**Kick-off: NEMA 23 stepper motor with holding brake**

Our linear-axis customers need a stepper motor that keeps a vertical load in place when power fails. It bolts to their axes and gearboxes and runs from their existing controller. We plan 6,000 motors a year.

**Performance**
- 1.8° full steps and 0.8 N·m holding torque
- Top speed 2,720 rpm
- Brake holds 0.4 N·m without power
- Shaft load 52 N radial at the tip and 10 N axial

**Interfaces**
- Mounting face: pilot 38.1 mm diameter, 1.6 mm high; four 5 mm holes on a 47.14 mm square. M4 socket screws go in from the motor side.
- Round shaft, 6.35 mm diameter, standing out 20.6 mm
- Controller: two current-regulated outputs, 48 V and 5 A each, and a switched 24 V brake output
- One nine-pin male D-sub on a side face, with 4-40 UNC posts 25 mm apart. Pins 1 and 2 carry the first output, 3 and 4 the second, 7 and 8 the brake.

**Limits**
- Body within a 57 mm square and 140 mm behind the mounting face
- Unmated connector no more than 10 mm above the body
- Mass up to 1.25 kg

**Duty and environment**
The motor may stand for hours at full current with the brake released, in halls up to 40 °C. Dust and splashing water are normal, so body, connector and shaft exit need IP54.

**Making it**
The maker builds small electric motors. Dedicated dies and moulds are acceptable. Assembly is by hand at benches, so no step may depend on an automated line.

## Design

## What the ratings ask for

A 1.8° step means 200 steps a turn. With two phases that takes 50 rotor teeth (4 × 50). At 2,720 rpm the current alternates at 2,720 / 60 × 50 = 2,267 Hz, so the iron must be thin sheet.

The worst shaft load is 52 N at the tip. The bearing centres lie 6 and 48 mm behind the mounting face, so the front bearing carries 52 × (42 + 26.6) / 42 = 85 N and the rear one 33 N.

## Layout from the face backward

Front cap, 30 mm stator, rear cap with the plug, then the brake in its own housing.

| Choice | Taken | Alternative | Why it loses |
|---|---|---|---|
| Magnetic circuit | Hybrid: two toothed cores with an axial magnet between | Rotor magnetised round its rim | It needs 100 poles, each 1.1 mm wide on a 34.86 mm rotor |
| Brake position | Behind the rear cap | Between flange and stator | The 29.7 mm brake stretches the bearing span from 42 to about 72 mm and joins the chain that aligns the air gap |
| Turns per coil | 10 | 20 | Back-EMF at top speed doubles from about 32 to 64 V, above the 48 V supply |
| Plug housing | One piece with the rear cap | Separate section | One more joint to seal and align |

## Torque from a 0.07 mm gap

Eight poles stand 45° apart, which is 6¼ tooth pitches. Neighbouring poles are therefore a quarter pitch out of step, as two phases need. The rotor cores stand half a tooth apart.

I estimate 0.113 N·m/A per phase. With 5 A in both, √2 × 5 × 0.113 = 0.80 N·m. There is no margin, and I expect a gap 0.01 mm wider to cost about 6%. Heat costs more: a neodymium magnet loses about 0.1% of its flux per kelvin. Longer cores or a stronger magnet must therefore be worked out before release; the model has neither yet.

Four coils in series take 3.7 m of 0.8 mm wire, or 0.13 Ω; board and leads bring it to 0.15 Ω. Copper loss is 2 × 5² × 0.15 = 7.5 W at 20 °C, and more when hot.

## Keeping the rotor off the stator

The bore is 35 mm and the rotor 34.86 mm. Each cap has a 34.98 mm spigot in the stator bore, turned in the same chucking as its 22 mm bearing seat and true to it within 0.02 mm. The bore is honed after stacking, and the rotor teeth are ground between the shaft's centres.

A wave washer behind the rear bearing pushes the rotor forward with 32 N, against an axial load of 10 N. A shim picked for each motor sets 0.3 mm of float. A harder push lays the washer flat, with the rotor still 0.45 mm from the rear spigot in the shortest stack.

The shaft is austenitic stainless steel, because a magnetic one would short-circuit the axial magnet. Where the 6.35 mm end meets its blend, bending is 52 × 22.1 / 25.1 = 46 MPa. With a notch factor of about 1.4 that makes 64 MPa, against a fatigue limit of about 240 MPa for 303.

## Holding without power

The brake is spring-applied: 51 N × 2 faces × 0.35 × 11.3 mm = 0.40 N·m. Its 24 V coil takes 8 W to release it. The friction value has no reserve, so grease or wear could let the vertical load fall: at 0.25 the brake holds only 51 N × 2 × 0.25 × 11.3 mm = 0.29 N·m. Clean gloves keep grease off it during fitting, but the need is missed until the motor has a stronger 24 V brake, rated for 0.4 N·m at its lining's lowest friction. That friction, the brake's room beside the leads and its heat have to be worked out. The model still has the weaker brake.

## Pieces at 6,000 a year

| Piece | Material | Process | What it asks of the shape |
|---|---|---|---|
| Front and rear cap | Aluminium A380 | Die-cast, turned, milled | 1.5° outside draft, about 0.4 mm stock on turned faces |
| Stator and rotor sheets | M400-50A, 0.5 mm | Stamped | Rounded corners; one rotor sheet for both cores |
| Formers, wire guide | PA6-GF30 | Injection-moulded | Drafted sleeves, each half a slot long |
| Coils | Enamelled copper | Wound in place | A slot mouth that passes the nozzle |
| Termination board | FR4 | Etched, drilled | Sixteen coil ends at fixed holes |
| Shaft | Stainless 303 | Turned, milled, ground | Centres in both ends, reliefs at ground shoulders |
| Brake housing | 6063-T6 | Extruded, sawn, milled | One section throughout |
| End cover | 5052-H32 | Blanked, drilled | Flat |
| Housing gasket | NBR | Die-cut | Flat |
| Label | PET | Die-cut | Flat |

A cast brake housing would need 53.5 × tan 1.5° = 1.4 mm of draft on each side. An extrusion needs none and includes the screw ports.

Bought parts are the two 10 × 22 × 6 mm bearings, lip seal, magnet, brake with hub, sealed D-sub, inner connectors, posts, screws, shim, washer, O-ring and shrink sleeves.

## Closing the body and reaching the screws

Four M3 × 45 tie screws clamp caps and stator with about 1,000 N each. They pass behind pole roots, where the flux has already turned sideways into the yoke. Their heads lie 0.2 mm below the mounting face.

Behind the flange, all body sections have recessed corners. An M4 socket head, 7 mm across, clears the recess by 0.75 mm; a centred 9 mm washer does not fit.

The plug has an O-ring squeezed by a fifth. The 1 mm housing gasket lies in a 0.8 mm recess, so the screws close metal on metal. Sealant closes the end cover, the stator's joints with the caps and the tie screws' heads. Paint covers the stack's bare sheet edges.

A bearing shield alone would let splashing water in at the shaft exit, so a 3 mm lip seal, moulded to drawing, sits in the front cap's 18.6 mm opening, 1.4 mm in front of the bearing. Its free lip is 0.2 mm a side smaller than the shaft, and the opening runs true to the bearing seat within 0.05 mm, so the lip touches all round. With an estimated grip of 2 N and friction of 0.5, its drag takes 2 × 0.5 × 3.2 mm = 0.003 N·m of running torque. The stainless shaft is soft, so dust under the lip may wear a groove.

## Six leads past a turning shaft

The board links the coils and ends in a four-pole header, which stands through the rear cap's bulkhead. Four phase leads and two brake leads run from latching plugs to the D-sub. A cast collar keeps them off the shaft. The inner contacts carry 6.5 A and the D-sub pins 7.5 A, against 5 A. Both ratings drop in a hot motor, so the heat test must include the contacts' temperature.

## Building by hand

1. Weld the stator stack, hone it, paint its outside with the ends covered, fit the formers, wind, then stake and solder the board.
2. Bond cores and magnet on the shaft, grind the teeth and press on the bearings.
3. Press the lip seal into the front cap. Put washer, shim, stator and rotor into the rear cap, then fit the front cap and tie screws, with sealant on both caps' stator faces and under the screw heads. The magnet is magnetised only now, so it does not pull the rotor aside during fitting.
4. Feed the harness through the plug window, fix the plug and latch the phase plug.
5. With clean gloves, screw on the brake, lock its hub and latch its plug.
6. Fit the sealed housing with four M3 × 60 screws, then test and label.

For service, those four screws open the brake end without disturbing the rotor.

## Check against the brief

| Target | Verdict |
|---|---|
| 1.8° steps | Met: 200 a turn |
| 0.8 N·m holding | Not shown: estimate 0.80, no margin for gap or heat; needs longer cores or a stronger magnet, then a test |
| 2,720 rpm at 48 V | To be tested; about 32 V of back-EMF, and torque falls toward this speed |
| Brake 0.4 N·m | Missed: 0.40 calculated, with no reserve for grease or wear; a stronger brake is needed |
| 52 N radial | Shaft strength met: 64 MPa at the notch, limit about 240 MPa; gap to be tested |
| 10 N axial | Met: 32 N preload |
| Mounting face, shaft, M4 access | Met: pilot 38.1 × 1.6 mm, 5 mm holes on 47.14 mm, shaft 6.35 × 20.6 mm; M4 heads clear by 0.75 mm, without washers |
| Controller and D-sub | Met: pins as given, 4-40 posts at 25 mm |
| 57 mm square | Met: 56.8 mm |
| 140 mm length | Met: 123.6 mm with label |
| Connector 10 mm | Met: 7 mm |
| 1.25 kg | Met: 1.09 kg |
| IP54 | To be tested on body, plug and shaft exit, the last also after long running, as the lip may wear the soft shaft |
| 40 °C, hours at full current | To be tested: 15.5 W at standstill with cold windings, more when hot |
| 6,000 a year, hand assembly | Met: hard tooling for the repeated shapes, no automated line |

The tightest point is the air gap. With every size at its worst limit, hot and under full shaft load, I estimate only about 0.002 mm left, so first motors need a rub test. The housing also leaves 15.2 mm empty behind the shaft, which costs length but stays inside the limit.

design.py (build123d, millimetres) builds the pieces and their assembly, and ends with product, the parts list, where each made piece names the folder of its shop programs. Its other words: bodies: what moves as one, the first standing still; joins: how the copies of a body hold; joints: a tree, each at 0 in the pose drawn; after: joints that move first; flexible: thin and springy; stops: copies that meet at the end of a range; springs: their two ends; cables: drawn only; order: each copy with the way it comes from, and how far; show: about six seconds of the product at work; stands: false if it is held, hung or bolted down; mounted: what a wall, door or bench holds; set: formed after fitting; in_place: wound, tied or threaded where it sits; carries: the load of its use; yearly: how many are made in a year; spec: the ratings, loads, sizes and flows of such a product; drives: what moves each axis; tools: tool points with their payload; tolerances: datums, sizes and fits that matter, by piece. Part 1 of 2:

FILE: design.py
"""NEMA 23 hybrid stepper motor, 1.8 degrees, 0.8 N m, with holding brake and D-sub plug."""

from math import cos, radians, sin, tan

from build123d import *


# NEMA 23 mounting face
FRAME = 56.4
FLANGE_T = 5
FLANGE_CORNER = 3.5
MOUNT_PITCH = 47.14
MOUNT_D = 5
PILOT_D = 38.1
PILOT_H = 1.6
UNDERCUT_H, UNDERCUT_W = 0.25, 0.55  # at the pilot's root, so that a sharp-edged plate seats flat
OPENING_D = 18.6
EDGE_BREAK = 0.2

# Lip seal, pressed into the opening as far as its chamfer
SEAL_AT, SEAL_T, SEAL_WALL = EDGE_BREAK - PILOT_H, 3, 1
SEAL_PRESS = 0.1  # over the opening
SEAL_LAND = (0.7, 1)  # where the lip lies on the shaft, from the seal's front

# Body sections, from the flange face backward
LENGTH = 123.5
FRONT_L = 12
STACK_L = 30
REAR_L = 28
GASKET_T = 1
GASKET_SET = 0.8  # depth of the gasket's recess: it is squeezed by a fifth when metal meets metal
GASKET_PLAY = 0.2  # to the wall of its recess
STACK_END = FRONT_L + STACK_L
REAR_END = STACK_END + REAR_L
HOUSING_L = LENGTH - REAR_END
BODY = 56.8
RECESS_AT = 19.1
RECESS_R = 5
EDGE_R = 3

# Die castings
STOCK = 0.4  # for machining
DRAFT_OUT = 1.5
DRAFT_IN = 3
CAST_R = 0.8
PARTING_W = FRAME + 0.2  # front cap at its parting line
REAR_PARTING = 12

# Both caps, by depth from the face that bears on the stator
SPIGOT_D = 34.98  # in the stator bore
SPIGOT_H = 1
SPIGOT_BORE = 32.4
SPIGOT_CAST_D = 35.5
SPIGOT_RELIEF = 0.3
LEAD_IN = 0.3
COIL_ROOM_D = 51.6
COIL_ROOM_FLATS = 50.8  # between the tie screws' walls
FRONT_FLOOR, FRONT_GROOVE = 8, 8.5
REAR_FLOOR, REAR_GROOVE = 11.8, 10.5
BOSS_D = 26.4
BOSS_AT = 2.5
SEAT_D = 22.006  # 22 H6

# Rear cap
BULKHEAD_END = 14
SHAFT_WAY_D = 15
PLUG_ROOM_D = 49.2
GUARD_D, GUARD_END = 17.4, 25.5  # the collar that keeps the leads off the shaft
PILLAR_D, PILLAR_WEB, PILLAR_ROOT_R = 7, 3, 0.6
BRAKE_SEAT_D = 50
BRAKE_SEAT_H = 1.5
HEADER_WAY = (6.8, 11.6, 2.2)  # through the bulkhead: width, length and corner
HEADER_WAY_AT = REAR_FLOOR - 1
WINDOW_PLAY, WINDOW_DEPTH = 0.35, 7  # round the plug's rear shell: 20 x 11.4
CORD_D, GLAND_W, GLAND_H = 1, 0.8, 1.4  # the O-ring round that shell is squeezed by a fifth and fills 70% of its gland

# Screws
M3 = 3
M3_PITCH = 0.5
M3_CORE = 2.5
M3_CLOSE = 3.2
M3_FREE = 3.4
THREAD_DEPTH = 7.5
CORE_DEPTH = 9
POST_THREAD_DEPTH, POST_CORE_DEPTH = 5.3, 6.1  # blind, so that no water gets in
PAN_D, PAN_H, PAN_RIM, PAN_TOP_D = 5.6, 2.4, 1.1, 2.4  # ISO 7045
CROSS_L, CROSS_H, CROSS_TAPER = 3, 1.7, 26.5  # recess H1, ISO 4757
CROSS_TIP_W, CROSS_ROOT_W, CROSS_WAIST = 0.8, 1.2, 0.75
SUNK_HEAD_D, KEY_AF, KEY_H = 6, 2, 1.2  # DIN 7991
TIE_R = 27.8
TIE_ANGLE = 24
TIE_L = 45
POCKET_W = 7.4
POCKET_H = 2.6
HOUSING_SCREWS = (47.6, 29)  # pitch across and up
HOUSING_SCREW_L = 60
SINK_D = 6.3  # for DIN 7991
BRAKE_PITCH = 30
BRAKE_SCREW_L = 10
SET_SCREW_L = 4

# Stator and rotor sheet: electrical steel M400-50A, sold with a weldable C5 insulation on both sides
SHEET = 0.5
STACK_SCATTER = SHEET / 2  # sheets are counted to length, so a stack holds this on any strip
STATOR_SHEETS = round(STACK_L / SHEET)
STATOR_BEVEL = 3
BORE_D = 35
POLES = 8
POLE_STEP = 360 / POLES
POLE_ANGLES = [POLE_STEP * (k + 0.5) for k in range(POLES)]
POLE_W = 6
POLE_TEETH = 6
SHOE_BACK = 19.4
MOUTH_W = 1.9  # passes a flat winding nozzle 1.5 wide
YOKE_AT = 24.4  # beside a pole
SLOT_FLOOR = 24.7  # between poles
PUNCH_R = 0.3
TOOTH_GAP = 1.3
TOOTH_H = 0.8
TOOTH_ROOT_R = 0.5

# Rotor: two cores of 50 teeth, half a tooth apart, make 4 x 50 = 200 steps a turn
TEETH = 50
TOOTH_STEP = 360 / TEETH
AIR_GAP = 0.07
ROTOR_D = BORE_D - 2 * AIR_GAP
CORE_L = 12.5  # the two cores are paired to twice this at most, and one sheet less at least
CORE_SHEETS = round(CORE_L / SHEET)
CORE_BORE = 12.5
KEYWAY_W, KEYWAY_FLOOR = 3, 5.25
TONGUE_W, TONGUE_TIP = KEYWAY_W - 0.02, KEYWAY_FLOOR + 0.1
TONGUE_RELIEF = (0.8, 1.4)  # beside each flank
TONGUE_R = 0.25
TONGUE_TURN = TOOTH_STEP / 4  # off a tooth gap: the rear core, turned over, stands half a tooth from the front one
MAGNET_D, MAGNET_BORE, MAGNET_T = 33, 12.8, 1.5
INDEX_R, INDEX_D, INDEX_ANGLE = 11, 2, 45  # for the stacking pins; they show which way up a core lies
ROTOR_L = 2 * CORE_L + MAGNET_T
ROTOR_AT = FRONT_L + SPIGOT_H + 0.5  # which leaves 1 to the rear spigot
ROTOR_END = ROTOR_AT + ROTOR_L

# Bearings 6900-2Z/C3, each against a shoulder of the shaft
BEARING_BORE, BEARING_D, BEARING_W = 10, 22, 6
INNER_RING_D = 13.8
SHIELD_BORE, SHIELD_D = 14.3, 19
BALLS, BALL_D, BALL_PLAY = 9, 3.2, 0.02
BALL_R = (BEARING_BORE + BEARING_D) / 4
FRONT_BEARING_AT = 3
REAR_BEARING_AT = STACK_END + 3
SHIM_D, SHIM_BORE, SHIM_T = 21.9, 16, 0.5  # DIN 988; picked from 0.1 to 1.1 for each motor, to set END_FLOAT within 0.05
WAVE_D, WAVE_BORE, WAVE_T = 21.4, 16.6, 0.25
WAVE_FREE = 1.6  # 32 N as fitted against an axial load of 10 N; 41 N and 1350 MPa when flat
END_FLOAT = 0.3  # a push on the shaft lays the washer flat, with the rotor still 0.7 off the rear spigot
WAVE_ROOM = WAVE_T + END_FLOAT
WAVE_SWEEP = 350  # a split ring
WAVE_PRESS = 0.2  # drawn so far into the shim
FRONT_SEAT = FRONT_L - FRONT_BEARING_AT
REAR_SEAT = REAR_BEARING_AT + BEARING_W + SHIM_T + WAVE_ROOM - STACK_END

# Formers and coils: four coils of 0.92 m in series make 0.13 ohm, and 0.15 with the board and the leads
FORMER_WALL = 0.88
FORMER_PLAY = 0.02  # at the root of a sleeve; its draft leaves 0.15 at the tip
COLLAR_LAP = 0.07  # over the yoke
FORMER_DRAFT = 0.5
FORMER_BORE = 36.8
SLEEVE_L = STACK_L / 2 - STACK_SCATTER
CHEEK_T, CHEEK_W = 1.2, 10.5
NEEDLE_WAY = 2.4
FRONT_CROWN, REAR_CROWN = (3.9, 3.7), (1.6, 0.75)  # height and corner
FRONT_FORMER_H, REAR_FORMER_H = 6.6, 6.2
PEG_R, PEG_D = 23.8, 1.5
PEG_ANGLES = POLE_ANGLES[1:6:2]  # three, so that the board fits one way only
STAKE_D, STAKE_H = 2.2, 0.8
PARK_PITCH, PARK_H, PARK_MOUTH, PARK_ROOT = 8.6, 1.4, 1.3, 0.7  # notches that grip a coil's ends while it is wound
WIRE_D = 0.8
WIRE_PITCH = 0.85  # over the enamel
TURNS = [(0, 0), (1, 0), (2, 0), (3, 0), (3, 1), (2, 1), (1, 1), (1, 2), (2, 2), (3, 2)]  # row from the yoke and layer
FIRST_ROW = 22.95
FIRST_LAYER = 4.45
WIRE_BEND = 1.25
FINISH_R, FINISH_JOG = 21.5, (1.8, 4.6)  # between these heights the finish crosses to the middle of its slot
WIRE_TAIL = 0.8  # beyond the board

# Wire guide and termination board
WIRE_GUIDE_T = 2.2
FUNNEL_MOUTHS, FUNNEL_THROAT, FUNNEL_H = (2, 3), 0.95, 1.6  # for a coil's start and its finish
TAIL_POCKET, TAIL_POCKET_H = (4.6, 6.6, 1), 1.4  # keeps the header's joints off the winding
BOARD_D, BOARD_FLATS, BOARD_BORE, BOARD_T = 49.3, 48.8, 36.8, 1.6
BOARD_TOP = REAR_FORMER_H + WIRE_GUIDE_T + BOARD_T  # above the stack
NOTCH_W, SOLDER_HOLE_D, LOCATOR_HOLE_D = 1.6, 1.2, 1.3

# Keyed, latching connectors, Molex Nano-Fit: 2 x 2 poles for the phases, 1 x 2 for the brake
CONTACT_PITCH, CONTACT_D, CONTACT_H, CONTACT_TAIL = 2.5, 0.9, 6.5, 2.8
HEADER_MARGIN, HEADER_H, HEADER_WALL, HEADER_FLOOR = 1.72, 8.5, 0.5, 1.5
SHROUD_W, SHROUD_TO = 5.2, 4.6  # round the latch
LOCATOR_AT, LOCATOR_D = 1.34, 1.2
MATED_H, MATED_PLAY, CAVITY_D = 15, 0.1, 1.6
TERMINAL_AT, TERMINAL_END, CRIMP_AT, CRIMP_BORE = 2.5, 13.5, 10, 1.35  # the crimp terminal in each cavity
LATCH_W, LATCH_T, LATCH_ROOT = 2.6, 0.8, 1.5
BARB_AT, BARB_H, BARB_L = 4.5, 0.55, 1.5
HEADER_R, HEADER_ANGLE, HEADER_SHIFT = 21.5, -17.5, -0.2  # between the two ends of the last coil
SOCKET_R, SOCKET_ANGLE, SOCKET_AT = 20.25, 180 - HEADER_ANGLE, 10  # on the brake

# Harness. Each lead leaves its plug in a loop of slack beside the brake, runs forward, and rises past the guard to its cup
LEAD_D, BRAKE_LEAD_D, LEAD_BEND = 1.3, 1.1, 4
SHRINK_D, SHRINK_L, SHRINK_GRIP = 2.2, 5, 0.04  # shrunk on each solder cup
LEADS = {  # pin: colour, loop behind the plug, x and y of the run forward, y where it turns up
    1: ("black", 10, 21.7, 6.2, 14), 2: ("green", 10, 19.6, 5.4, 13.4), 3: ("red", 8, 21.7, 2.5, 12.8), 4: ("blue", 8, 19.6, 1.6, 12.3),
    7: ("brown", 6, -20, 3.5, 12.4), 8: ("white", 8, -20, 5.7, 13.6),
}

# Spring-applied brake: 51 N x 2 faces x 0.35 x 11.3 mm = 0.4 N m
BRAKE_AT = REAR_END - BRAKE_SEAT_H
BRAKE_D, BRAKE_BORE, BRAKE_L = 36, 10.5, 22
BRAKE_LUG_W, BRAKE_FLANGE_D, BRAKE_FLANGE_T = 9, 49.95, 4
BRAKE_FLANGE_W = 39  # square over the lugs, so that the housing's screw ports and its gasket pass them
BRAKE_COIL_D, BRAKE_COIL_BORE = 26, 15
COIL_TAIL_AT, COIL_TAIL_D, COIL_TAIL_BEND = 5, 0.6, 2  # from the coil to the socket's pins
BRAKE_GAP = 0.2
ARMATURE_T, DISC_T, PLATE_T = 2.5, 3, 2
ARMATURE_AT = BRAKE_AT + BRAKE_L + BRAKE_GAP
DISC_AT = ARMATURE_AT + ARMATURE_T
PLATE_AT = DISC_AT + DISC_T
DISC_D, PLATE_BORE = 27, 18
GUIDE_R, GUIDE_D, GUIDE_SCREW_D, GUIDE_SCREW_L = 15.5, 3.4, 2, 12
SPRING_D, SPRING_WIRE, SPRING_POCKET = 3.4, 0.55, 10  # free length 15, 17 N each
HUB_D, HUB_SQUARE, HUB_L, HUB_DRIVE_L = 15.5, 12, 12, 5
HUB_AT = DISC_AT - 0.4  # 0.85 clear of the armature
SET_SCREW_AT = 9
SLIDE_PLAY, LOOSE_PLAY = 0.06, 0.3
BRAKE_COIL_L, DISC_CORNER = 17, 1

# Shaft, from the flange face
SHAFT_D = 6.35
SHAFT_OUT = 20.6
TIP_CHAMFER = 0.5
CENTRE_D = 1.6
BLEND_R = 1.5
JOURNAL_D = 10.004  # 10 k5: on average it takes 6 of the 15 um that a C3 bearing has
JOURNAL_END = REAR_BEARING_AT + BEARING_W + 0.5
COLLAR_D = 14  # between the front bearing and the cores
CORE_SEAT_D = CORE_BORE - 0.03
RELIEF_W, RELIEF_H = 1, 0.2  # at each shoulder of a ground seat
RELIEFS = [(JOURNAL_D, FRONT_BEARING_AT + BEARING_W - RELIEF_W), (CORE_SEAT_D, ROTOR_AT), (JOURNAL_D, REAR_BEARING_AT)]
NECK_D = 9.3
TAIL_BORE = 8
TAIL_D = TAIL_BORE - 0.03
SHAFT_END = HUB_AT + HUB_L + 1
FLAT_AT, FLAT_L = 3.5, 7

# Limits under and over the sizes as drawn. Spigots, seats, bore and rotor keep the air gap open
SPIGOT_LIMITS = (-0.005, 0.011)  # 35 g6
SPIGOT_COAXIAL = 0.02  # to the bearing seat
OPENING_LIMITS, OPENING_COAXIAL = (0, 0.033), 0.05  # H8, for the lip seal
SEAT_LIMITS = (-0.006, 0.007)  # 22 H6
JOURNAL_LIMITS = (-0.003, 0.003)  # 10 k5
AIR_GAP_FIT = "js5"  # of the honed bore and the ground rotor
PILOT_LIMITS, SHAFT_LIMITS = (-0.05, 0), (-0.013, 0)  # NEMA 23

# Sealed D-sub plug, shell size E, IEC 60807-3
PLUG_AT = 60.5
PLUG_FLANGE = (31, 12.5, 1.2)
PLUG_FLANGE_T = 1
SHELL_W, SHELL_DEPTH, SHELL_CORNER, SHELL_SLANT = 16.9, 8.3, 2.2, 10
SHELL_WALL, SHELL_H = 0.3, 6
REAR_SHELL, REAR_SHELL_H = 1.2, 4  # beyond the inside of the shell: 19.3 x 10.7
POTTING_LAP, POTTING_H = 0.6, 2  # over the seam between insert and shell
CUP_L, CUP_D, CUP_BORE = 3.2, 1.7, 1.4
PIN_D, PIN_H, PIN_PITCH, ROW_PITCH = 1, 5.4, 2.77, 2.84
PINS = [((k - 2) * PIN_PITCH, ROW_PITCH / 2) for k in range(5)] + [((k - 1.5) * PIN_PITCH, -ROW_PITCH / 2) for k in range(4)]
POST_PITCH = 25
POST_AF, POST_H = 4.5, 4.5
POST_LAND_D, POST_SWING_D, POST_BEVEL = 4.4, 5.3, 0.2  # the crown at both ends of the hexagon
STUD_CHAMFER = 0.4
POST_GROOVE_AT, POST_GROOVE_R, POST_GROOVE_D = 1.5, 0.35, 4.7
POST_STUD_L, POST_RUN_OUT = 5.5, 0.9
LOCK_D, LOCK_PITCH, LOCK_CORE = 2.85, 0.635, 2.25  # 4-40 UNC
LOCK_DEPTH, LOCK_CORE_DEPTH = 3, 4

# Brake housing and label
HOUSING_WALL = 2.5
COVER_T, COVER_PLAY = 2.5, 0.1  # let into the housing's end, so that the sides have no seam
HOUSING_CORNER = 1
RIM_W = 1  # round the cover, and round the gasket, where it takes the screws' force
PORT_D, PORT_BORE = 6.6, 3.6  # round each screw
RIB_AT, RIB_D = 25.3, 3  # four ribs guide the housing onto the brake's flange
FRAME_FILLET = 0.5
GASKET_WEB = 2.4
LABEL = (32, 20, 2)
LABEL_T = 0.1

# The motor's own frame: z runs back along the shaft from the flange face, y is up
AXIS_H = BODY / 2
MOTOR = Plane(origin=(0, 0, AXIS_H), x_dir=(-1, 0, 0), z_dir=(0, 1, 0))
PLUG_FACE = Plane(origin=(0, BODY / 2, PLUG_AT - STACK_END), x_dir=(-1, 0, 0), z_dir=(0, 1, 0))  # on the rear cap
HEADER_MIDDLE = Rot(Z=HEADER_ANGLE) * Pos(HEADER_R, 0)
HEADER = HEADER_MIDDLE * Pos(0, HEADER_SHIFT)  # on the board, its latch toward the open room
SOCKET = Rot(Z=SOCKET_ANGLE) * Location((SOCKET_R, 0, SOCKET_AT), (0, 0, -90))  # on the brake, its latch outward
ON_BASE = (Align.CENTER, Align.CENTER, Align.MIN)
FROM_TOP = (Align.CENTER, Align.CENTER, Align.MAX)


def lean(run, angle):
    return run * tan(radians(angle))


def turned(x, y, angle):
    c, s = cos(radians(angle)), sin(radians(angle))
    return x * c - y * s, x * s + y * c


def ring(outside, bore, z=0):
    with BuildSketch(Plane.XY.offset(z)) as sketch:
        Circle(outside / 2)
        Circle(bore / 2, mode=Mode.SUBTRACT)
    return sketch.sketch


def half_section(*points):
    """A section of (radius, z) corners, to revolve about z."""
    with BuildSketch(Plane.XZ) as sketch:
        Polygon(*points, align=None)
    return sketch.sketch


def drafted(sketch, bottom, top, angle):
    """A body between two heights that has the sketch's size at z = 0; a positive angle narrows it upward."""
    with BuildPart() as part:
        extrude(Pos(Z=bottom) * sketch, amount=top - bottom)
        draft(part.faces().filter_by(Plane.XY, reverse=True), Plane.XY, angle)
    return part.part


def body_outline(width, grow=0, z=0):
    """The square of the body, its corners recessed for the mounting screws."""
    with BuildSketch(Plane.XY.offset(z)) as sketch:
        Rectangle(width + 2 * grow, width + 2 * grow)
        pitch = 2 * (RECESS_AT + grow) + width
        with GridLocations(pitch, pitch, 2, 2):
            RectangleRounded(width, width, RECESS_R - grow, mode=Mode.SUBTRACT)
        edges = [v for v in sketch.vertices() if max(abs(v.X), abs(v.Y)) > width / 2 + grow - 0.01]
        fillet(edges, max(EDGE_R + grow, FRAME_FILLET))
    return sketch.sketch


# ---------------------------------------------------------------- caps and housing

def cored_ring(inside, outside, floor):
    """Section of a ring-shaped pocket, open toward the stator, with these diameters at its mouth."""
    top = -SPIGOT_H - 2 * STOCK
    with BuildSketch(Plane.XZ) as sketch:
        Polygon(*[(inside / 2 + lean(z, DRAFT_OUT), z) for z in (floor, top)],
                *[(outside / 2 - lean(z, DRAFT_IN), z) for z in (top, floor)], align=None)
        fillet(sketch.vertices().group_by(Axis.Y)[-1], CAST_R)
    return sketch.sketch


def cap_core(floor, groove, seat, way_d, end, tie_angle):
    """The coil room with a flat at each tie screw, the groove round the bearing boss, and the rough seat with the shaft's way."""
    top, rough = -SPIGOT_H - 2 * STOCK, BEARING_D / 2 - STOCK
    over_groove = (BOSS_D + SPIGOT_BORE) / 4
    corner = (rough - lean(seat - STOCK - BOSS_AT, DRAFT_IN), seat - STOCK)
    with BuildSketch(Plane.XZ) as centre:
        Polygon((0, top), (over_groove, top), (over_groove, BOSS_AT), (rough, BOSS_AT), corner, (way_d / 2, seat - STOCK),
                (way_d / 2 - lean(end - seat + STOCK, DRAFT_IN), end), (0, end), align=None)
        fillet(centre.vertices().sort_by_distance(corner)[0], CAST_R)
    with BuildSketch() as flats:
        Rectangle(COIL_ROOM_FLATS, COIL_ROOM_FLATS, rotation=tie_angle)
    with BuildPart() as core:
        for section in (cored_ring(SPIGOT_CAST_D, COIL_ROOM_D, floor), cored_ring(BOSS_D, SPIGOT_BORE, groove), centre.sketch):
            revolve(section, Axis.Z)
        add(drafted(flats.sketch, top, end, DRAFT_IN), mode=Mode.INTERSECT)
    return core.part


def cap_cuts(seat):
    """Sections of what is turned off in one chucking: stator face with spigot, and bearing seat."""
    top, spigot, over_room, bore = -2 * SPIGOT_H, SPIGOT_D / 2, (BORE_D + COIL_ROOM_D) / 4, SEAT_D / 2
    return [
        half_section((0, top), (BODY, top), (BODY, 0), (over_room, 0), (over_room, SPIGOT_RELIEF), (spigot, SPIGOT_RELIEF),
                     (spigot, LEAD_IN - SPIGOT_H), (spigot - LEAD_IN, -SPIGOT_H), (0, -SPIGOT_H)),
        half_section((0, BOSS_AT), (bore + LEAD_IN, BOSS_AT), (bore, BOSS_AT + LEAD_IN), (bore, seat), (0, seat)),
    ]


def front_cap_casting():
    parting, face = FRONT_L - FLANGE_T, FRONT_L + STOCK
    with BuildPart() as casting:
        with BuildSketch(Plane.XY.offset(parting)):
            RectangleRounded(PARTING_W, PARTING_W, FLANGE_CORNER)
        extrude(amount=FLANGE_T + STOCK, taper=DRAFT_OUT)
        extrude(-body_outline(PARTING_W, z=parting).face(), amount=parting + STOCK, taper=DRAFT_OUT)
        with BuildSketch(Plane.XY.offset(face)):
            Circle(PILOT_D / 2 + STOCK)
        extrude(amount=PILOT_H, taper=DRAFT_IN)
        Cylinder(PILOT_D / 2, SPIGOT_H + STOCK, align=FROM_TOP)
        add(cap_core(FRONT_FLOOR, FRONT_GROOVE, FRONT_SEAT, OPENING_D - 2 * STOCK, face + PILOT_H, -TIE_ANGLE), mode=Mode.SUBTRACT)
    return casting.part


def make_front_cap():
    """z runs forward from the face that bears on the stator."""
    top, pilot, opening = FRONT_L + PILOT_H, PILOT_D / 2, OPENING_D / 2
    with BuildPart() as cap:
        add(front_cap_casting())
        for cut in cap_cuts(FRONT_SEAT):
            revolve(cut, Axis.Z, mode=Mode.SUBTRACT)
        face_and_pilot = half_section(
            (0, BOSS_AT), (opening, BOSS_AT), (opening, top - EDGE_BREAK), (opening + EDGE_BREAK, top), (pilot - EDGE_BREAK, top),
            (pilot, top - EDGE_BREAK), (pilot, FRONT_L + UNDERCUT_W), (pilot - UNDERCUT_H, FRONT_L + UNDERCUT_W - UNDERCUT_H),
            (pilot - UNDERCUT_H, FRONT_L), (BODY, FRONT_L), (BODY, top + PILOT_H), (0, top + PILOT_H))
        revolve(face_and_pilot, Axis.Z, mode=Mode.SUBTRACT)
        # screw pockets, open to the nearest edge
        with BuildSketch() as pockets:
            with PolarLocations(0, 4):
                with Locations(Vector(turned(TIE_R, 0, -TIE_ANGLE)) + (POCKET_W / 2, 0)):
                    SlotCenterToCenter(POCKET_W, POCKET_W)
        extrude(Pos(Z=FRONT_L) * pockets.sketch, amount=-POCKET_H, mode=Mode.SUBTRACT)
        for pocket in pockets.faces():
            add(Pos(Z=FRONT_L - EDGE_BREAK) * drafted(pocket, 0, 2 * EDGE_BREAK, -45), mode=Mode.SUBTRACT)
        with Locations((0, 0, FRONT_L)):
            with PolarLocations(TIE_R, 4, -TIE_ANGLE):
                Hole(M3_CLOSE / 2)
            with GridLocations(MOUNT_PITCH, MOUNT_PITCH, 2, 2):
                CounterSinkHole(MOUNT_D / 2, MOUNT_D / 2 + LEAD_IN, counter_sink_angle=90)
    return cap.part


def rear_cap_casting():
    end = REAR_L + STOCK
    with BuildPart() as casting:
        parting = body_outline(BODY, 2 * STOCK, REAR_PARTING).face()
        extrude(parting, amount=end - REAR_PARTING, taper=DRAFT_OUT)
        extrude(-parting, amount=REAR_PARTING + STOCK, taper=DRAFT_OUT)
        Cylinder(PILOT_D / 2, SPIGOT_H + STOCK, align=FROM_TOP)
        add(cap_core(REAR_FLOOR, REAR_GROOVE, REAR_SEAT, SHAFT_WAY_D, GUARD_END, TIE_ANGLE), mode=Mode.SUBTRACT)
        # room for the plug's cups and the leads, round the shaft's guard
        with BuildSketch(Plane.XZ) as room:
            Polygon((0, GUARD_END), (GUARD_D / 2, GUARD_END), (GUARD_D / 2 + lean(GUARD_END - BULKHEAD_END, DRAFT_IN), BULKHEAD_END),
                    (PLUG_ROOM_D / 2 - lean(end - BULKHEAD_END, DRAFT_IN), BULKHEAD_END), (PLUG_ROOM_D / 2, end), (0, end), align=None)
            fillet(room.vertices().group_by(Axis.Y)[0], CAST_R)
        revolve(axis=Axis.Z, mode=Mode.SUBTRACT)
        # pillars that carry the brake, run into the wall
        with BuildSketch(Plane.XY.offset(REAR_PARTING)):
            with PolarLocations(BRAKE_PITCH * cos(radians(45)) + PILLAR_WEB / 2, 4, 45):
                SlotCenterToCenter(PILLAR_WEB, PILLAR_D + 2 * lean(end - REAR_PARTING, DRAFT_IN))
        extrude(amount=end - BRAKE_SEAT_H - REAR_PARTING, taper=DRAFT_IN)
        fillet(casting.edges(Select.NEW), PILLAR_ROOT_R)
    return casting.part


def rear_cap_threads():
    """Mouths of the M3 holes for the tie, housing and brake screws and for the posts, with thread and core depths."""
    for_screws = [
        *[spot * Rot(180, 0, 0) for spot in PolarLocations(TIE_R, 4, TIE_ANGLE)],
        *[Pos(Z=REAR_L) * spot for spot in GridLocations(*HOUSING_SCREWS, 2, 2)],
        *[Pos(Z=REAR_L - BRAKE_SEAT_H) * spot for spot in GridLocations(BRAKE_PITCH, BRAKE_PITCH, 2, 2)],
    ]
    for_posts = [PLUG_FACE.location * spot for spot in GridLocations(POST_PITCH, 0, 2, 1)]
    return [(for_screws, THREAD_DEPTH, CORE_DEPTH), (for_posts, POST_THREAD_DEPTH, POST_CORE_DEPTH)]


def make_rear_cap():
    """Bearing cap and plug housing in one; z runs back from the face that bears on the stator."""
    seat, seat_floor = BRAKE_SEAT_D / 2, REAR_L - BRAKE_SEAT_H
    with BuildPart() as cap:
        add(rear_cap_casting())
        extrude(body_outline(BODY), amount=2 * REAR_L, both=True, mode=Mode.INTERSECT)
        for cut in cap_cuts(REAR_SEAT):
            revolve(cut, Axis.Z, mode=Mode.SUBTRACT)
        face_and_seat = half_section((0, seat_floor), (seat, seat_floor), (seat, REAR_L - LEAD_IN), (seat + LEAD_IN, REAR_L),
                                     (BODY, REAR_L), (BODY, REAR_L + 2 * STOCK), (0, REAR_L + 2 * STOCK))
        revolve(face_and_seat, Axis.Z, mode=Mode.SUBTRACT)
        # the plug's window, and the O-ring's gland with its lead-in
        extrude(PLUG_FACE * d_shape(REAR_SHELL + WINDOW_PLAY), amount=-WINDOW_DEPTH, mode=Mode.SUBTRACT)
        extrude(PLUG_FACE * d_shape(REAR_SHELL + GLAND_W), amount=-GLAND_H, mode=Mode.SUBTRACT)
        chamfer(cap.faces().sort_by(Axis.Y)[-1].inner_wires()[0].edges(), LEAD_IN)
        with BuildSketch(Plane.XY.offset(HEADER_WAY_AT)):
            with Locations(HEADER_MIDDLE):
                RectangleRounded(*HEADER_WAY)
        extrude(amount=REAR_L, mode=Mode.SUBTRACT)
        for spots, thread, core in rear_cap_threads():
            with Locations(*spots):
                Cylinder(M3_CORE / 2, core, align=FROM_TOP, mode=Mode.SUBTRACT)
                Cylinder(M3 / 2, thread, align=FROM_TOP, mode=Mode.SUBTRACT)
                Cone(0, M3_FREE / 2, M3_FREE / 2, align=FROM_TOP, mode=Mode.SUBTRACT)
    return cap.part


def inner_outline(wall, port_d, corner, rib_d=0):
    """What an even wall leaves free inside the body's outline, if it is thickened round the housing screws."""
    with BuildSketch() as room:
        Rectangle(BODY - 2 * wall, BODY - 2 * wall)
        recess_pitch = 2 * (RECESS_AT + RECESS_R)
        for (across, up), radius in (((recess_pitch, recess_pitch), RECESS_R + wall), (HOUSING_SCREWS, port_d / 2)):
            with PolarLocations(across / 2, 2):
                with GridLocations(0, up, 1, 2):
                    Circle(radius, mode=Mode.SUBTRACT)
        if rib_d:
            with PolarLocations(RIB_AT + RIB_D / 2, 4, 45):
                Circle(rib_d / 2, mode=Mode.SUBTRACT)
        fillet(room.vertices(), corner)
    return room.sketch


def housing_section():
    with BuildSketch() as section:
        add(body_outline(BODY))
        add(inner_outline(HOUSING_WALL, PORT_D, HOUSING_CORNER, RIB_D), mode=Mode.SUBTRACT)
        with GridLocations(*HOUSING_SCREWS, 2, 2):
            Circle(PORT_BORE / 2, mode=Mode.SUBTRACT)
    return section.sketch


def make_brake_housing():
    """A length of extrusion, recessed for the gasket and the end cover; z runs back from the rear cap."""
    with BuildPart() as housing:
        extrude(housing_section(), amount=HOUSING_L)
        extrude(body_outline(BODY, -RIM_W), amount=GASKET_SET, mode=Mode.SUBTRACT)
        extrude(body_outline(BODY, -RIM_W, HOUSING_L), amount=-COVER_T, mode=Mode.SUBTRACT)
    return housing.part


def make_end_cover():
    with BuildPart() as cover:
        extrude(body_outline(BODY, -RIM_W - COVER_PLAY), amount=COVER_T)
        with Locations((0, 0, COVER_T)):
            with GridLocations(*HOUSING_SCREWS, 2, 2):
                CounterSinkHole(M3_FREE / 2, SINK_D / 2, counter_sink_angle=90)
    return cover.part


def make_housing_gasket():
    inset = RIM_W + GASKET_PLAY
    with BuildPart() as gasket:
        with BuildSketch():
            add(body_outline(BODY, -inset))
            add(inner_outline(inset + GASKET_WEB, M3_CLOSE + 2 * GASKET_WEB, FRAME_FILLET), mode=Mode.SUBTRACT)
            with GridLocations(*HOUSING_SCREWS, 2, 2):
                Circle(M3_CLOSE / 2, mode=Mode.SUBTRACT)
        extrude(amount=GASKET_T)
    return gasket.part


def make_label():
    with BuildPart() as label:
        with BuildSketch():
            RectangleRounded(*LABEL)
        extrude(amount=LABEL_T)
    return label.part


# ---------------------------------------------------------------- stator

def winding_slot(inset=0):
    """The slot that lies on the x axis, between two poles."""
    half = radians(POLE_STEP / 2)
    floor_corner = (SLOT_FLOOR, (SLOT_FLOOR * cos(half) - YOKE_AT) / sin(half))
    side = [turned(SHOE_BACK, POLE_W / 2, -POLE_STEP / 2), turned(YOKE_AT, POLE_W / 2, -POLE_STEP / 2), floor_corner]
    with BuildSketch() as slot:
        Polygon(*side, *[(x, -y) for x, y in reversed(side)], align=None)
        if inset:
            offset(amount=-inset, kind=Kind.INTERSECTION)
        fillet(slot.vertices(), PUNCH_R)
    return slot.sketch


def make_stator_lamination():
    with BuildPart() as sheet:
        with BuildSketch() as face:
            Rectangle(FRAME, FRAME)
            with GridLocations(2 * RECESS_AT + FRAME, 2 * RECESS_AT + FRAME, 2, 2):
                RectangleRounded(FRAME, FRAME, RECESS_R, mode=Mode.SUBTRACT)
            chamfer([v for v in face.vertices() if max(abs(v.X), abs(v.Y)) > FRAME / 2 - 0.01], STATOR_BEVEL)
            fillet([v for v in face.vertices() if max(abs(v.X), abs(v.Y)) > FRAME / 2 - 0.01], EDGE_R)
            fillet([v for v in face.vertices() if abs(max(abs(v.X), abs(v.Y)) - FRAME / 2 + STATOR_BEVEL) < 0.01], PUNCH_R)
            Circle(BORE_D / 2, mode=Mode.SUBTRACT)
            slot = winding_slot()
            with PolarLocations(0, POLES):
                add(slot, mode=Mode.SUBTRACT)
            with PolarLocations(BORE_D / 2, POLES):
                Rectangle(POLE_W, MOUTH_W, mode=Mode.SUBTRACT)
            with Locations(*[Rot(Z=angle) * Pos(BORE_D / 2, 0) for angle in stator_gap_angles()]):
                RectangleRounded(2 * TOOTH_H, TOOTH_GAP, TOOTH_ROOT_R, mode=Mode.SUBTRACT)
            with PolarLocations(TIE_R, 4, TIE_ANGLE):
                Circle(M3_CLOSE / 2, mode=Mode.SUBTRACT)
        extrude(amount=SHEET)
    return sheet.part


def stator_gap_angles():
    return [pole + (k - POLE_TEETH / 2) * TOOTH_STEP for pole in POLE_ANGLES for k in range(1, POLE_TEETH)]


def yoke_outline(inset):
    """The inside of the yoke: an octagon with its corners cut."""
    with BuildSketch() as sketch:
        RegularPolygon(YOKE_AT - inset, POLES, major_radius=False)
        RegularPolygon(SLOT_FLOOR - inset, POLES, major_radius=False, rotation=POLE_STEP / 2, mode=Mode.INTERSECT)
    return sketch.sketch


def sleeve_rooms(inset):
    """The room inside a sleeve, and the needle's way into it."""
    with BuildSketch() as needle_way:
        with Locations((SHOE_BACK, 0)):
            Rectangle(POLE_W, NEEDLE_WAY)
    return [drafted(sketch, -SLEEVE_L, FORMER_WALL, -FORMER_DRAFT) for sketch in (winding_slot(inset), needle_way.sketch)]


def former(height, crown_h, crown_r):
    """Lies on the stack at z = 0 and lines half the length of each slot."""
    inside = FORMER_PLAY + FORMER_WALL
    sleeve, rooms = drafted(winding_slot(FORMER_PLAY), -SLEEVE_L, 0, -FORMER_DRAFT), sleeve_rooms(inside)
    with BuildPart() as part:
        # end plate and collar
        add(drafted(yoke_outline(-COLLAR_LAP), 0, height, FORMER_DRAFT))
        add(drafted(yoke_outline(inside), FORMER_WALL, height, -FORMER_DRAFT), mode=Mode.SUBTRACT)
        Hole(FORMER_BORE / 2)
        with PolarLocations(0, POLES):
            add(sleeve)
            add(rooms, mode=Mode.SUBTRACT)
        # cheeks, which keep the end turns out of the bore
        with BuildSketch(Plane.XY.offset(FORMER_WALL)):
            with PolarLocations(FORMER_BORE / 2, POLES, POLE_ANGLES[0]):
                Rectangle(4 * CHEEK_T, CHEEK_W)
            add(ring(FORMER_BORE + 2 * CHEEK_T, FORMER_BORE), mode=Mode.INTERSECT)
        extrude(amount=height - FORMER_WALL, taper=FORMER_DRAFT)
        # rounded crowns, over which the wire turns
        crown_at = FORMER_BORE / 2 + CHEEK_T / 3
        with BuildSketch(*[Plane.YZ.rotated((0, 0, angle)).offset(crown_at) for angle in POLE_ANGLES]) as crown:
            Rectangle(POLE_W + 2 * FORMER_WALL, crown_h, align=(Align.CENTER, Align.MIN))
            fillet(crown.vertices().group_by(Axis.Y)[-1], crown_r)
        extrude(amount=YOKE_AT - FORMER_WALL / 2 - crown_at)
    return part.part


def make_front_former():
    return former(FRONT_FORMER_H, *FRONT_CROWN)


def peg_spots():
    return [Rot(Z=angle) * Pos(PEG_R, 0) for angle in PEG_ANGLES]


def moulded_rear_former():
    """Its pegs stand above the coils' ends, and lead the wire guide and the board onto them."""
    root = PEG_D / 2 + lean(REAR_FORMER_H, FORMER_DRAFT)
    height = BOARD_TOP + STAKE_H * (STAKE_D / 2 / (root - lean(BOARD_TOP, FORMER_DRAFT))) ** 2
    with BuildPart() as part:
        add(former(REAR_FORMER_H, *REAR_CROWN))
        with BuildSketch(*[Plane.YZ.rotated((0, 0, angle)).offset(YOKE_AT) for angle in POLE_ANGLES]):
            with Locations((-PARK_PITCH / 2, REAR_FORMER_H), (PARK_PITCH / 2, REAR_FORMER_H)):
                Polygon((-PARK_MOUTH / 2, 0), (-PARK_ROOT / 2, -PARK_H), (PARK_ROOT / 2, -PARK_H), (PARK_MOUTH / 2, 0), align=None)
        extrude(amount=2 * FORMER_WALL, both=True, mode=Mode.SUBTRACT)
        with Locations(*peg_spots()):
            Cone(root, root - lean(height, FORMER_DRAFT), height, align=ON_BASE)
        chamfer(part.edges().group_by(Axis.Z)[-1], LEAD_IN)
    return part.part


def make_rear_former():
    """With its pegs hot-staked over the board."""
    with BuildPart() as part:
        add(moulded_rear_former())
        split(bisect_by=Plane.XY.offset(BOARD_TOP), keep=Keep.BOTTOM)
        with BuildSketch(Plane.XY.offset(BOARD_TOP)):
            with Locations(*peg_spots()):
                Circle(STAKE_D / 2)
        extrude(amount=STAKE_H)
    return part.part


def coil_corners():
    """The wire's way round a pole on the x axis, as corners with their bend radii. Both ends rise through the board."""
    over = REAR_CROWN[0] + WIRE_PITCH / 2
    corners = []
    for before, (row, layer), after in zip([None] + TURNS, TURNS, TURNS[1:] + [None]):
        x, y = FIRST_ROW - row * WIRE_PITCH, FIRST_LAYER + layer * WIRE_PITCH
        bend = WIRE_BEND + layer * WIRE_PITCH
        start, end = (STACK_L + (over + (layer + other[1]) * WIRE_PITCH if other else BOARD_TOP + WIRE_TAIL)
                      for other in (before, after))
        corners += [(Vector(x, -y, start), bend), (Vector(x, -y, -y), y), (Vector(x, y, -y), y), (Vector(x, y, end), bend)]
    finish, (low, high) = turned(FINISH_R, 0, POLE_STEP / 2), FINISH_JOG
    jog = [Vector(x, y, STACK_L + low), Vector(*finish, STACK_L + high), Vector(*finish, end)]
    return corners[:-1] + [(corner, WIRE_BEND) for corner in jog]


def rounded_way(corners):
    """Straights and arcs through (corner, radius) pairs."""
    with BuildLine(mode=Mode.PRIVATE) as way:
        here = corners[0][0]
        for (before, _), (corner, radius), (after, _) in zip(corners, corners[1:], corners[2:]):
            coming, going = (corner - before).normalized(), (after - corner).normalized()
            setback = lean(radius, coming.get_angle(going) / 2)
            if here != corner - coming * setback:
                Line(here, corner - coming * setback)
            here = corner + going * setback
            TangentArc(corner - coming * setback, here, tangent=coming)
        Line(here, corners[-1][0])
    return way.wire()


def make_coil():
    way = rounded_way(coil_corners())
    with BuildPart() as coil:
        with BuildSketch(Plane(origin=way @ 0, z_dir=way % 0)):
            Circle(WIRE_D / 2)
        sweep(path=way)
    return coil.part


def coil_ends(pole):
    """Where the start and the finish of a pole's coil pass the board."""
    corners = coil_corners()
    return [turned(end.X, end.Y, POLE_ANGLES[pole]) for end, _ in (corners[0], corners[-1])]


def board_outline():
    """A ring with a flat at each tie screw and a notch for each peg."""
    with BuildSketch() as outline:
        add(ring(BOARD_D, BOARD_BORE))
        Rectangle(BOARD_FLATS, BOARD_FLATS, rotation=TIE_ANGLE, mode=Mode.INTERSECT)
        with Locations(*[spot * Pos(NOTCH_W / 2, 0) for spot in peg_spots()]):
            SlotCenterToCenter(NOTCH_W, NOTCH_W, mode=Mode.SUBTRACT)
    return outline.sketch


def make_wire_guide():
    """Its funnels gather the sixteen coil ends and hold them under the board's holes."""
    with BuildPart() as guide:
        extrude(board_outline(), amount=WIRE_GUIDE_T)
        for end, mouth in enumerate(FUNNEL_MOUTHS):
            with Locations(*[coil_ends(pole)[end] for pole in range(POLES)]):
                Cone(mouth / 2, FUNNEL_THROAT / 2, FUNNEL_H, align=ON_BASE, mode=Mode.SUBTRACT)
                Hole(FUNNEL_THROAT / 2)
        with BuildSketch(Plane.XY.offset(WIRE_GUIDE_T)):
            with Locations(HEADER * Pos(0, (LOCATOR_AT - CONTACT_PITCH) / 2)):
                RectangleRounded(*TAIL_POCKET)
        extrude(amount=-TAIL_POCKET_H, mode=Mode.SUBTRACT)
    return guide.part


def make_termination_board():
    with BuildPart() as board:
        with BuildSketch():
            add(board_outline())
            with Locations(*[end for pole in range(POLES) for end in coil_ends(pole)], *[HEADER * spot for spot in contacts(2)]):
                Circle(SOLDER_HOLE_D / 2, mode=Mode.SUBTRACT)
            with Locations(HEADER * Pos(0, LOCATOR_AT)):
                Circle(LOCATOR_HOLE_D / 2, mode=Mode.SUBTRACT)
        extrude(amount=BOARD_T)
    return board.part


# ---------------------------------------------------------------- inner connectors, bought

def contacts(rows):
    """Two to a row. The last row lies on the x axis, and the latch beyond it toward +y."""
    return [Pos(side * CONTACT_PITCH / 2, row * CONTACT_PITCH) for row in range(1 - rows, 1) for side in (1, -1)]


def connector_outline(rows, inset=0):
    with BuildSketch() as outline:
        with Locations((0, (1 - rows) * CONTACT_PITCH / 2)):
            RectangleRounded(CONTACT_PITCH + 2 * (HEADER_MARGIN - inset), (rows - 1) * CONTACT_PITCH + 2 * (HEADER_MARGIN - inset), LEAD_IN)
    return outline.sketch


def header(rows):
    """The plug fits only with its latch in the shroud, where the barb catches in a window."""
    to_shroud = (Align.CENTER, Align.MAX, Align.MIN)
    with BuildPart() as part:
        extrude(connector_outline(rows), amount=HEADER_H)
        extrude(Pos(Z=HEADER_FLOOR) * connector_outline(rows, HEADER_WALL), amount=HEADER_H, mode=Mode.SUBTRACT)
        with Locations((0, SHROUD_TO)):
            Box(SHROUD_W, SHROUD_TO - HEADER_MARGIN, HEADER_H, align=to_shroud)
        with Locations((0, SHROUD_TO - HEADER_WALL, HEADER_FLOOR)):
            Box(SHROUD_W - 2 * HEADER_WALL, SHROUD_TO - HEADER_MARGIN - HEADER_WALL, HEADER_H, align=to_shroud, mode=Mode.SUBTRACT)
        with Locations((0, SHROUD_TO, HEADER_FLOOR)):
            Box(LATCH_W + 2 * MATED_PLAY, HEADER_WALL, BARB_AT + MATED_PLAY - HEADER_FLOOR, align=to_shroud, mode=Mode.SUBTRACT)
        with Locations(*contacts(rows)):
            Hole(CONTACT_D / 2)
    return part.part


def lead_plug(rows):
    outside = SHROUD_TO - HEADER_WALL - MATED_PLAY
    inside, body = outside - LATCH_T, HEADER_MARGIN - HEADER_WALL - MATED_PLAY / 2
    with BuildPart() as part:
        extrude(Pos(Z=HEADER_FLOOR) * connector_outline(rows, HEADER_MARGIN - body), amount=MATED_H - HEADER_FLOOR)
        chamfer(part.edges().group_by(Axis.Z)[0], EDGE_BREAK)
        with BuildSketch(Plane.YZ):
            Polygon((body, MATED_H), (body, MATED_H - LATCH_ROOT), (inside, MATED_H - LATCH_ROOT), (inside, BARB_AT - BARB_L),
                    (outside, BARB_AT - BARB_L), (outside + BARB_H, BARB_AT), (outside, BARB_AT), (outside, MATED_H), align=None)
        extrude(amount=LATCH_W / 2, both=True)
        with Locations(*contacts(rows)):
            Cylinder(CAVITY_D / 2, MATED_H, align=ON_BASE, mode=Mode.SUBTRACT)
    return part.part


def contact_pin():
    with BuildPart() as pin:
        with Locations((0, 0, -CONTACT_TAIL)):
            Cylinder(CONTACT_D / 2, CONTACT_TAIL + CONTACT_H, align=ON_BASE)
    return pin.part


def crimp_terminal():
    # its sprung socket and its crimp barrel are drawn as plain tubes
    with BuildPart() as terminal:
        extrude(ring(CAVITY_D, CONTACT_D, TERMINAL_AT), amount=CRIMP_AT - TERMINAL_AT)
        extrude(ring(CAVITY_D, CRIMP_BORE, CRIMP_AT), amount=TERMINAL_END - CRIMP_AT)
        with Locations((0, 0, CRIMP_AT)):
            Cylinder(CAVITY_D / 2, (CRIMP_AT - CONTACT_H) / 2, align=FROM_TOP)
    return terminal.part


def make_phase_header():
    with BuildPart() as part:
        add(header(2))
        with Locations((0, LOCATOR_AT)):
            Cylinder(LOCATOR_D / 2, BOARD_T, align=FROM_TOP)
    return part.part


def make_header_pin():
    return contact_pin()


def make_phase_plug():
    return lead_plug(2)


def make_phase_terminal():
    return crimp_terminal()


def make_brake_plug():
    return lead_plug(1)


def make_brake_terminal():
    return crimp_terminal()


# ---------------------------------------------------------------- rotor

def make_shaft():
    """z = 0 in the flange face."""
    collar_at = FRONT_BEARING_AT + BEARING_W
    steps = [(SHAFT_D, -SHAFT_OUT, FRONT_BEARING_AT), (JOURNAL_D, FRONT_BEARING_AT, JOURNAL_END), (COLLAR_D, collar_at, ROTOR_AT),
             (CORE_SEAT_D, ROTOR_AT, REAR_BEARING_AT), (NECK_D, JOURNAL_END, HUB_AT), (TAIL_D, HUB_AT, SHAFT_END)]
    with BuildPart() as shaft:
        with BuildSketch(Plane.XZ) as section:
            for d, start, end in steps:
                with Locations((0, start)):
                    Rectangle(d / 2, end - start, align=Align.MIN)
            with Locations(*[(d / 2 - RELIEF_H, z) for d, z in RELIEFS]):
                Rectangle(RELIEF_H, RELIEF_W, align=Align.MIN, mode=Mode.SUBTRACT)

            def corner(d, z):
                return section.vertices().sort_by_distance((d / 2, z))[0]

            fillet(corner(SHAFT_D, FRONT_BEARING_AT), BLEND_R)
            chamfer([corner(SHAFT_D, -SHAFT_OUT), corner(COLLAR_D, collar_at), corner(TAIL_D, SHAFT_END)], TIP_CHAMFER)
            chamfer([corner(JOURNAL_D, FRONT_BEARING_AT), corner(CORE_SEAT_D, REAR_BEARING_AT), corner(JOURNAL_D, JOURNAL_END)], LEAD_IN)
        revolve(axis=Axis.Z)
        with Locations(Pos(Z=-SHAFT_OUT), Location((0, 0, SHAFT_END), (180, 0, 0))):
            Cone(CENTRE_D / 2, 0, lean(CENTRE_D / 2, 60), align=ON_BASE, mode=Mode.SUBTRACT)
        with Locations((0, FLAT_AT, SHAFT_END)):
            Box(TAIL_BORE, TAIL_BORE, FLAT_L, align=(Align.CENTER, Align.MIN, Align.MAX), mode=Mode.SUBTRACT)
        # keyway, from the collar out through the rear shoulder
        with BuildSketch(Plane.ZX.offset(KEYWAY_FLOOR)):
            with Locations(((ROTOR_AT + REAR_BEARING_AT) / 2, 0)):
                SlotCenterToCenter(REAR_BEARING_AT - ROTOR_AT, KEYWAY_W)
        extrude(amount=COLLAR_D, mode=Mode.SUBTRACT)
    return shaft.part


def keyed_bore():
    """The rotor sheet's bore, with a tongue on the y axis."""
    with BuildSketch() as bore:
        Circle(CORE_BORE / 2)
        with Locations((0, TONGUE_TIP)):
            RectangleRounded(TONGUE_W, TONGUE_W, TONGUE_R, align=(Align.CENTER, Align.MIN), mode=Mode.SUBTRACT)
        with Locations((0, (TONGUE_TIP + CORE_BORE / 2) / 2)):
            with GridLocations(TONGUE_W + TONGUE_RELIEF[0], 0, 2, 1):
                RectangleRounded(*TONGUE_RELIEF, TONGUE_R)
    return bore.sketch


def rotor_gap_spots():
    return list(PolarLocations(ROTOR_D / 2, TEETH, 90 + TONGUE_TURN))


def make_rotor_lamination():
    with BuildPart() as sheet:
        with BuildSketch():
            Circle(ROTOR_D / 2)
            add(keyed_bore(), mode=Mode.SUBTRACT)
            with PolarLocations(INDEX_R, 2, INDEX_ANGLE):
                Circle(INDEX_D / 2, mode=Mode.SUBTRACT)
            with Locations(*rotor_gap_spots()):
                RectangleRounded(2 * TOOTH_H, TOOTH_GAP, TOOTH_ROOT_R, mode=Mode.SUBTRACT)
        extrude(amount=SHEET)
    return sheet.part


def make_magnet():
    with BuildPart() as magnet:
        extrude(ring(MAGNET_D, MAGNET_BORE), amount=MAGNET_T)
        chamfer(magnet.edges().filter_by(GeomType.CIRCLE), EDGE_BREAK)
    return magnet.part


def make_shim():
    with BuildPart() as shim:
        extrude(ring(SHIM_D, SHIM_BORE), amount=SHIM_T)
    return shim.part

def make_inner_ring():
    with BuildPart() as inner:
        extrude(ring(INNER_RING_D, BEARING_BORE), amount=BEARING_W)
        chamfer(inner.edges().filter_by(GeomType.CIRCLE), EDGE_BREAK)
        with Locations((0, 0, BEARING_W / 2)):
            Torus(BALL_R, BALL_D / 2 + BALL_PLAY, mode=Mode.SUBTRACT)
    return inner.part


def make_outer_ring():
    # with its balls, cage and both shields as one body
    with BuildPart() as outer:
        extrude(ring(BEARING_D, SHIELD_BORE), amount=BEARING_W)
        chamfer(outer.edges().filter_by(GeomType.CIRCLE).group_by(SortBy.RADIUS)[-1], LEAD_IN)
        with Locations((0, 0, 0), (0, 0, BEARING_W)):
            Cylinder(SHIELD_D / 2, 2 * EDGE_BREAK, mode=Mode.SUBTRACT)
        with Locations((0, 0, BEARING_W / 2)):
            with PolarLocations(BALL_R, BALLS, 90):
                Sphere(BALL_D / 2, rotation=(0, 0, 90))
    return outer.part


def make_shaft_seal():
    """Its lip points outward and is drawn as it lies on the shaft; z runs back from its front."""
    rim, lip, web = (OPENING_D + SEAL_PRESS) / 2, SHAFT_D / 2, SEAL_T - SEAL_WALL
    with BuildPart() as seal:
        revolve(half_section((rim, 0), (rim, SEAL_T), (lip + 1.5 * SEAL_WALL, SEAL_T), (lip, SEAL_LAND[1]), (lip, SEAL_LAND[0]),
                             (lip + 0.6 * SEAL_WALL, SEAL_LAND[0]), (lip + 2 * SEAL_WALL, web), (rim - SEAL_WALL, web),
                             (rim - SEAL_WALL, 0)), Axis.Z)
    return seal.part


def make_wave_washer():
    """Three waves between the seat's floor and the shim on the rear bearing's outer ring."""
    swing = (WAVE_ROOM + WAVE_PRESS - WAVE_T) / 2
    with BuildPart() as washer:
        for start in range(0, 360, 120):
            for angle in range(start, min(start + 120, WAVE_SWEEP) + 1, 10):
                with BuildSketch(Plane.XZ.rotated((0, 0, angle))):
                    with Locations((WAVE_BORE / 2, swing * (1 - cos(radians(3 * angle))))):
                        Rectangle((WAVE_D - WAVE_BORE) / 2, WAVE_T, align=Align.MIN)
            loft()
    return washer.part


# ---------------------------------------------------------------- brake, bought complete

def make_brake_magnet():
    with BuildPart() as magnet:
        with BuildSketch():
            with PolarLocations(0, 2, 45, 180):
                Rectangle(BODY, BRAKE_LUG_W)
            Circle(BRAKE_FLANGE_D / 2, mode=Mode.INTERSECT)
            Rectangle(BRAKE_FLANGE_W, BRAKE_FLANGE_W, mode=Mode.INTERSECT)
        extrude(amount=BRAKE_FLANGE_T)
        chamfer(magnet.edges().filter_by(GeomType.CIRCLE), LEAD_IN)
        Cylinder(BRAKE_D / 2, BRAKE_L, align=ON_BASE)
        extrude(ring(BRAKE_COIL_D, BRAKE_COIL_BORE, BRAKE_FLANGE_T), amount=BRAKE_L, mode=Mode.SUBTRACT)
        with Locations((0, 0, BRAKE_L)):
            Hole(BRAKE_BORE / 2)
            with GridLocations(BRAKE_PITCH, BRAKE_PITCH, 2, 2):
                Hole(M3_FREE / 2)
            with PolarLocations(GUIDE_R, 3):
                Hole(GUIDE_SCREW_D / 2, GUIDE_SCREW_L / 2)
            with PolarLocations(GUIDE_R, 3, 60):
                Hole((SPRING_D + LOOSE_PLAY) / 2, SPRING_POCKET)
        with Locations(*[SOCKET * spot * Location((0, 0, COIL_TAIL_AT - SOCKET_AT), (90, 0, 0)) for spot in contacts(1)]):
            Cylinder((COIL_TAIL_D + LOOSE_PLAY) / 2, SOCKET_R / 2, align=ON_BASE, mode=Mode.SUBTRACT)
    return magnet.part


def make_brake_socket():
    """A two-pole header with a saddle that lies on the magnet."""
    with BuildPart() as part:
        with Locations((0, -HEADER_MARGIN)):
            Box(SHROUD_W, HEADER_MARGIN, HEADER_H, align=(Align.CENTER, Align.MAX, Align.MIN))
        with Locations((0, -SOCKET_R)):
            Cylinder(BRAKE_D / 2, HEADER_H, align=ON_BASE, mode=Mode.SUBTRACT)
        add(header(1))
    return part.part


def make_brake_pin():
    return contact_pin()


def make_brake_coil():
    with BuildPart() as coil:
        extrude(ring(BRAKE_COIL_D - LOOSE_PLAY, BRAKE_COIL_BORE + LOOSE_PLAY), amount=BRAKE_COIL_L)
    return coil.part


def make_brake_spring():
    # a coil spring, drawn as the tube that it fills
    with BuildPart() as spring:
        extrude(ring(SPRING_D, SPRING_D - 2 * SPRING_WIRE), amount=SPRING_POCKET + BRAKE_GAP)
    return spring.part


def make_brake_armature():
    with BuildPart() as armature:
        extrude(ring(BRAKE_D, PLATE_BORE), amount=ARMATURE_T)
        extrude(ring(PLATE_BORE, BRAKE_BORE), amount=ARMATURE_T / 2)
        with PolarLocations(GUIDE_R, 3):
            Hole((GUIDE_D + SLIDE_PLAY) / 2)
    return armature.part


def make_brake_disc():
    with BuildPart() as disc:
        with BuildSketch():
            Circle(DISC_D / 2)
            RectangleRounded(HUB_SQUARE + SLIDE_PLAY, HUB_SQUARE + SLIDE_PLAY, DISC_CORNER, mode=Mode.SUBTRACT)
        extrude(amount=DISC_T)
    return disc.part


def make_brake_sleeve():
    with BuildPart() as sleeve:
        extrude(ring(GUIDE_D, GUIDE_SCREW_D + SLIDE_PLAY), amount=BRAKE_GAP + ARMATURE_T + DISC_T)
    return sleeve.part


def make_brake_plate():
    with BuildPart() as plate:
        extrude(ring(BRAKE_D, PLATE_BORE), amount=PLATE_T)
        with PolarLocations(GUIDE_R, 3):
            Hole((GUIDE_SCREW_D + LOOSE_PLAY) / 2)
    return plate.part


def make_brake_hub():
    with BuildPart() as hub:
        with BuildSketch():
            Rectangle(HUB_SQUARE, HUB_SQUARE)
            Circle(HUB_D / 2, mode=Mode.INTERSECT)
            Circle(TAIL_BORE / 2, mode=Mode.SUBTRACT)
        extrude(amount=HUB_DRIVE_L)
        chamfer(hub.edges().group_by(Axis.Z)[0], LEAD_IN)
        extrude(ring(HUB_D, TAIL_BORE, HUB_DRIVE_L), amount=HUB_L - HUB_DRIVE_L)
        with Locations(Location((0, 0, SET_SCREW_AT), (-90, 0, 0))):
            Cylinder(M3 / 2, HUB_D, align=ON_BASE, mode=Mode.SUBTRACT)
    return hub.part


# ---------------------------------------------------------------- plug

def d_shape(grow=0):
    """The inside of the plug's shell, its wide side toward +y."""
    wide = SHELL_W / 2 - SHELL_CORNER + lean(SHELL_CORNER, 45 + SHELL_SLANT / 2)
    narrow, half = wide - lean(SHELL_DEPTH, SHELL_SLANT), SHELL_DEPTH / 2
    with BuildSketch() as sketch:
        Polygon((-narrow, -half), (narrow, -half), (wide, half), (-wide, half), align=None)
        fillet(sketch.vertices(), SHELL_CORNER)
        if grow:
            offset(amount=grow)
    return sketch.sketch


def make_plug_shell():
    with BuildPart() as shell:
        with BuildSketch():
            RectangleRounded(*PLUG_FLANGE)
            add(d_shape(), mode=Mode.SUBTRACT)
            with GridLocations(POST_PITCH, 0, 2, 1):
                Circle(M3_CLOSE / 2, mode=Mode.SUBTRACT)
        extrude(amount=PLUG_FLANGE_T)
        with BuildSketch(Plane.XY.offset(PLUG_FLANGE_T)):
            add(d_shape(SHELL_WALL))
            add(d_shape(), mode=Mode.SUBTRACT)
        extrude(amount=SHELL_H)
        flange_top = shell.faces().filter_by(Plane.XY).sort_by(Axis.Z)[1]
        fillet(flange_top.inner_wires().sort_by(SortBy.LENGTH)[-1].edges(), SHELL_WALL)
        fillet(shell.faces().sort_by(Axis.Z)[-1].outer_wire().edges(), EDGE_BREAK)
        # rear shell, with a lead-in for the O-ring and a well for the potting
        with BuildSketch():
            add(d_shape(REAR_SHELL))
            add(d_shape(), mode=Mode.SUBTRACT)
        extrude(amount=-REAR_SHELL_H)
        chamfer(shell.faces().sort_by(Axis.Z)[0].outer_wire().edges(), LEAD_IN)
        extrude(Pos(Z=-REAR_SHELL_H) * d_shape(POTTING_LAP), amount=POTTING_H, mode=Mode.SUBTRACT)
    return shell.part


def round_the_pins(grow, bottom, top):
    with BuildPart() as part:
        with BuildSketch(Plane.XY.offset(bottom)):
            add(d_shape(grow))
            with Locations(*PINS):
                Circle(PIN_D / 2, mode=Mode.SUBTRACT)
        extrude(amount=top - bottom)
    return part.part


def make_plug_insert():
    return round_the_pins(0, POTTING_H - REAR_SHELL_H, PLUG_FLANGE_T)


def make_plug_potting():
    return round_the_pins(POTTING_LAP, -REAR_SHELL_H, POTTING_H - REAR_SHELL_H)


def make_plug_pin():
    with BuildPart() as pin:
        with Locations((0, 0, -REAR_SHELL_H)):
            Cylinder(PIN_D / 2, REAR_SHELL_H + PLUG_FLANGE_T + PIN_H, align=ON_BASE)
            Cylinder(CUP_D / 2, CUP_L, align=FROM_TOP)
        fillet(pin.edges().sort_by(Axis.Z)[-1], 0.4 * PIN_D)
        with Locations((0, 0, -REAR_SHELL_H - CUP_L)):
            Cylinder(CUP_BORE / 2, CUP_L / 2, align=ON_BASE, mode=Mode.SUBTRACT)
    return pin.part
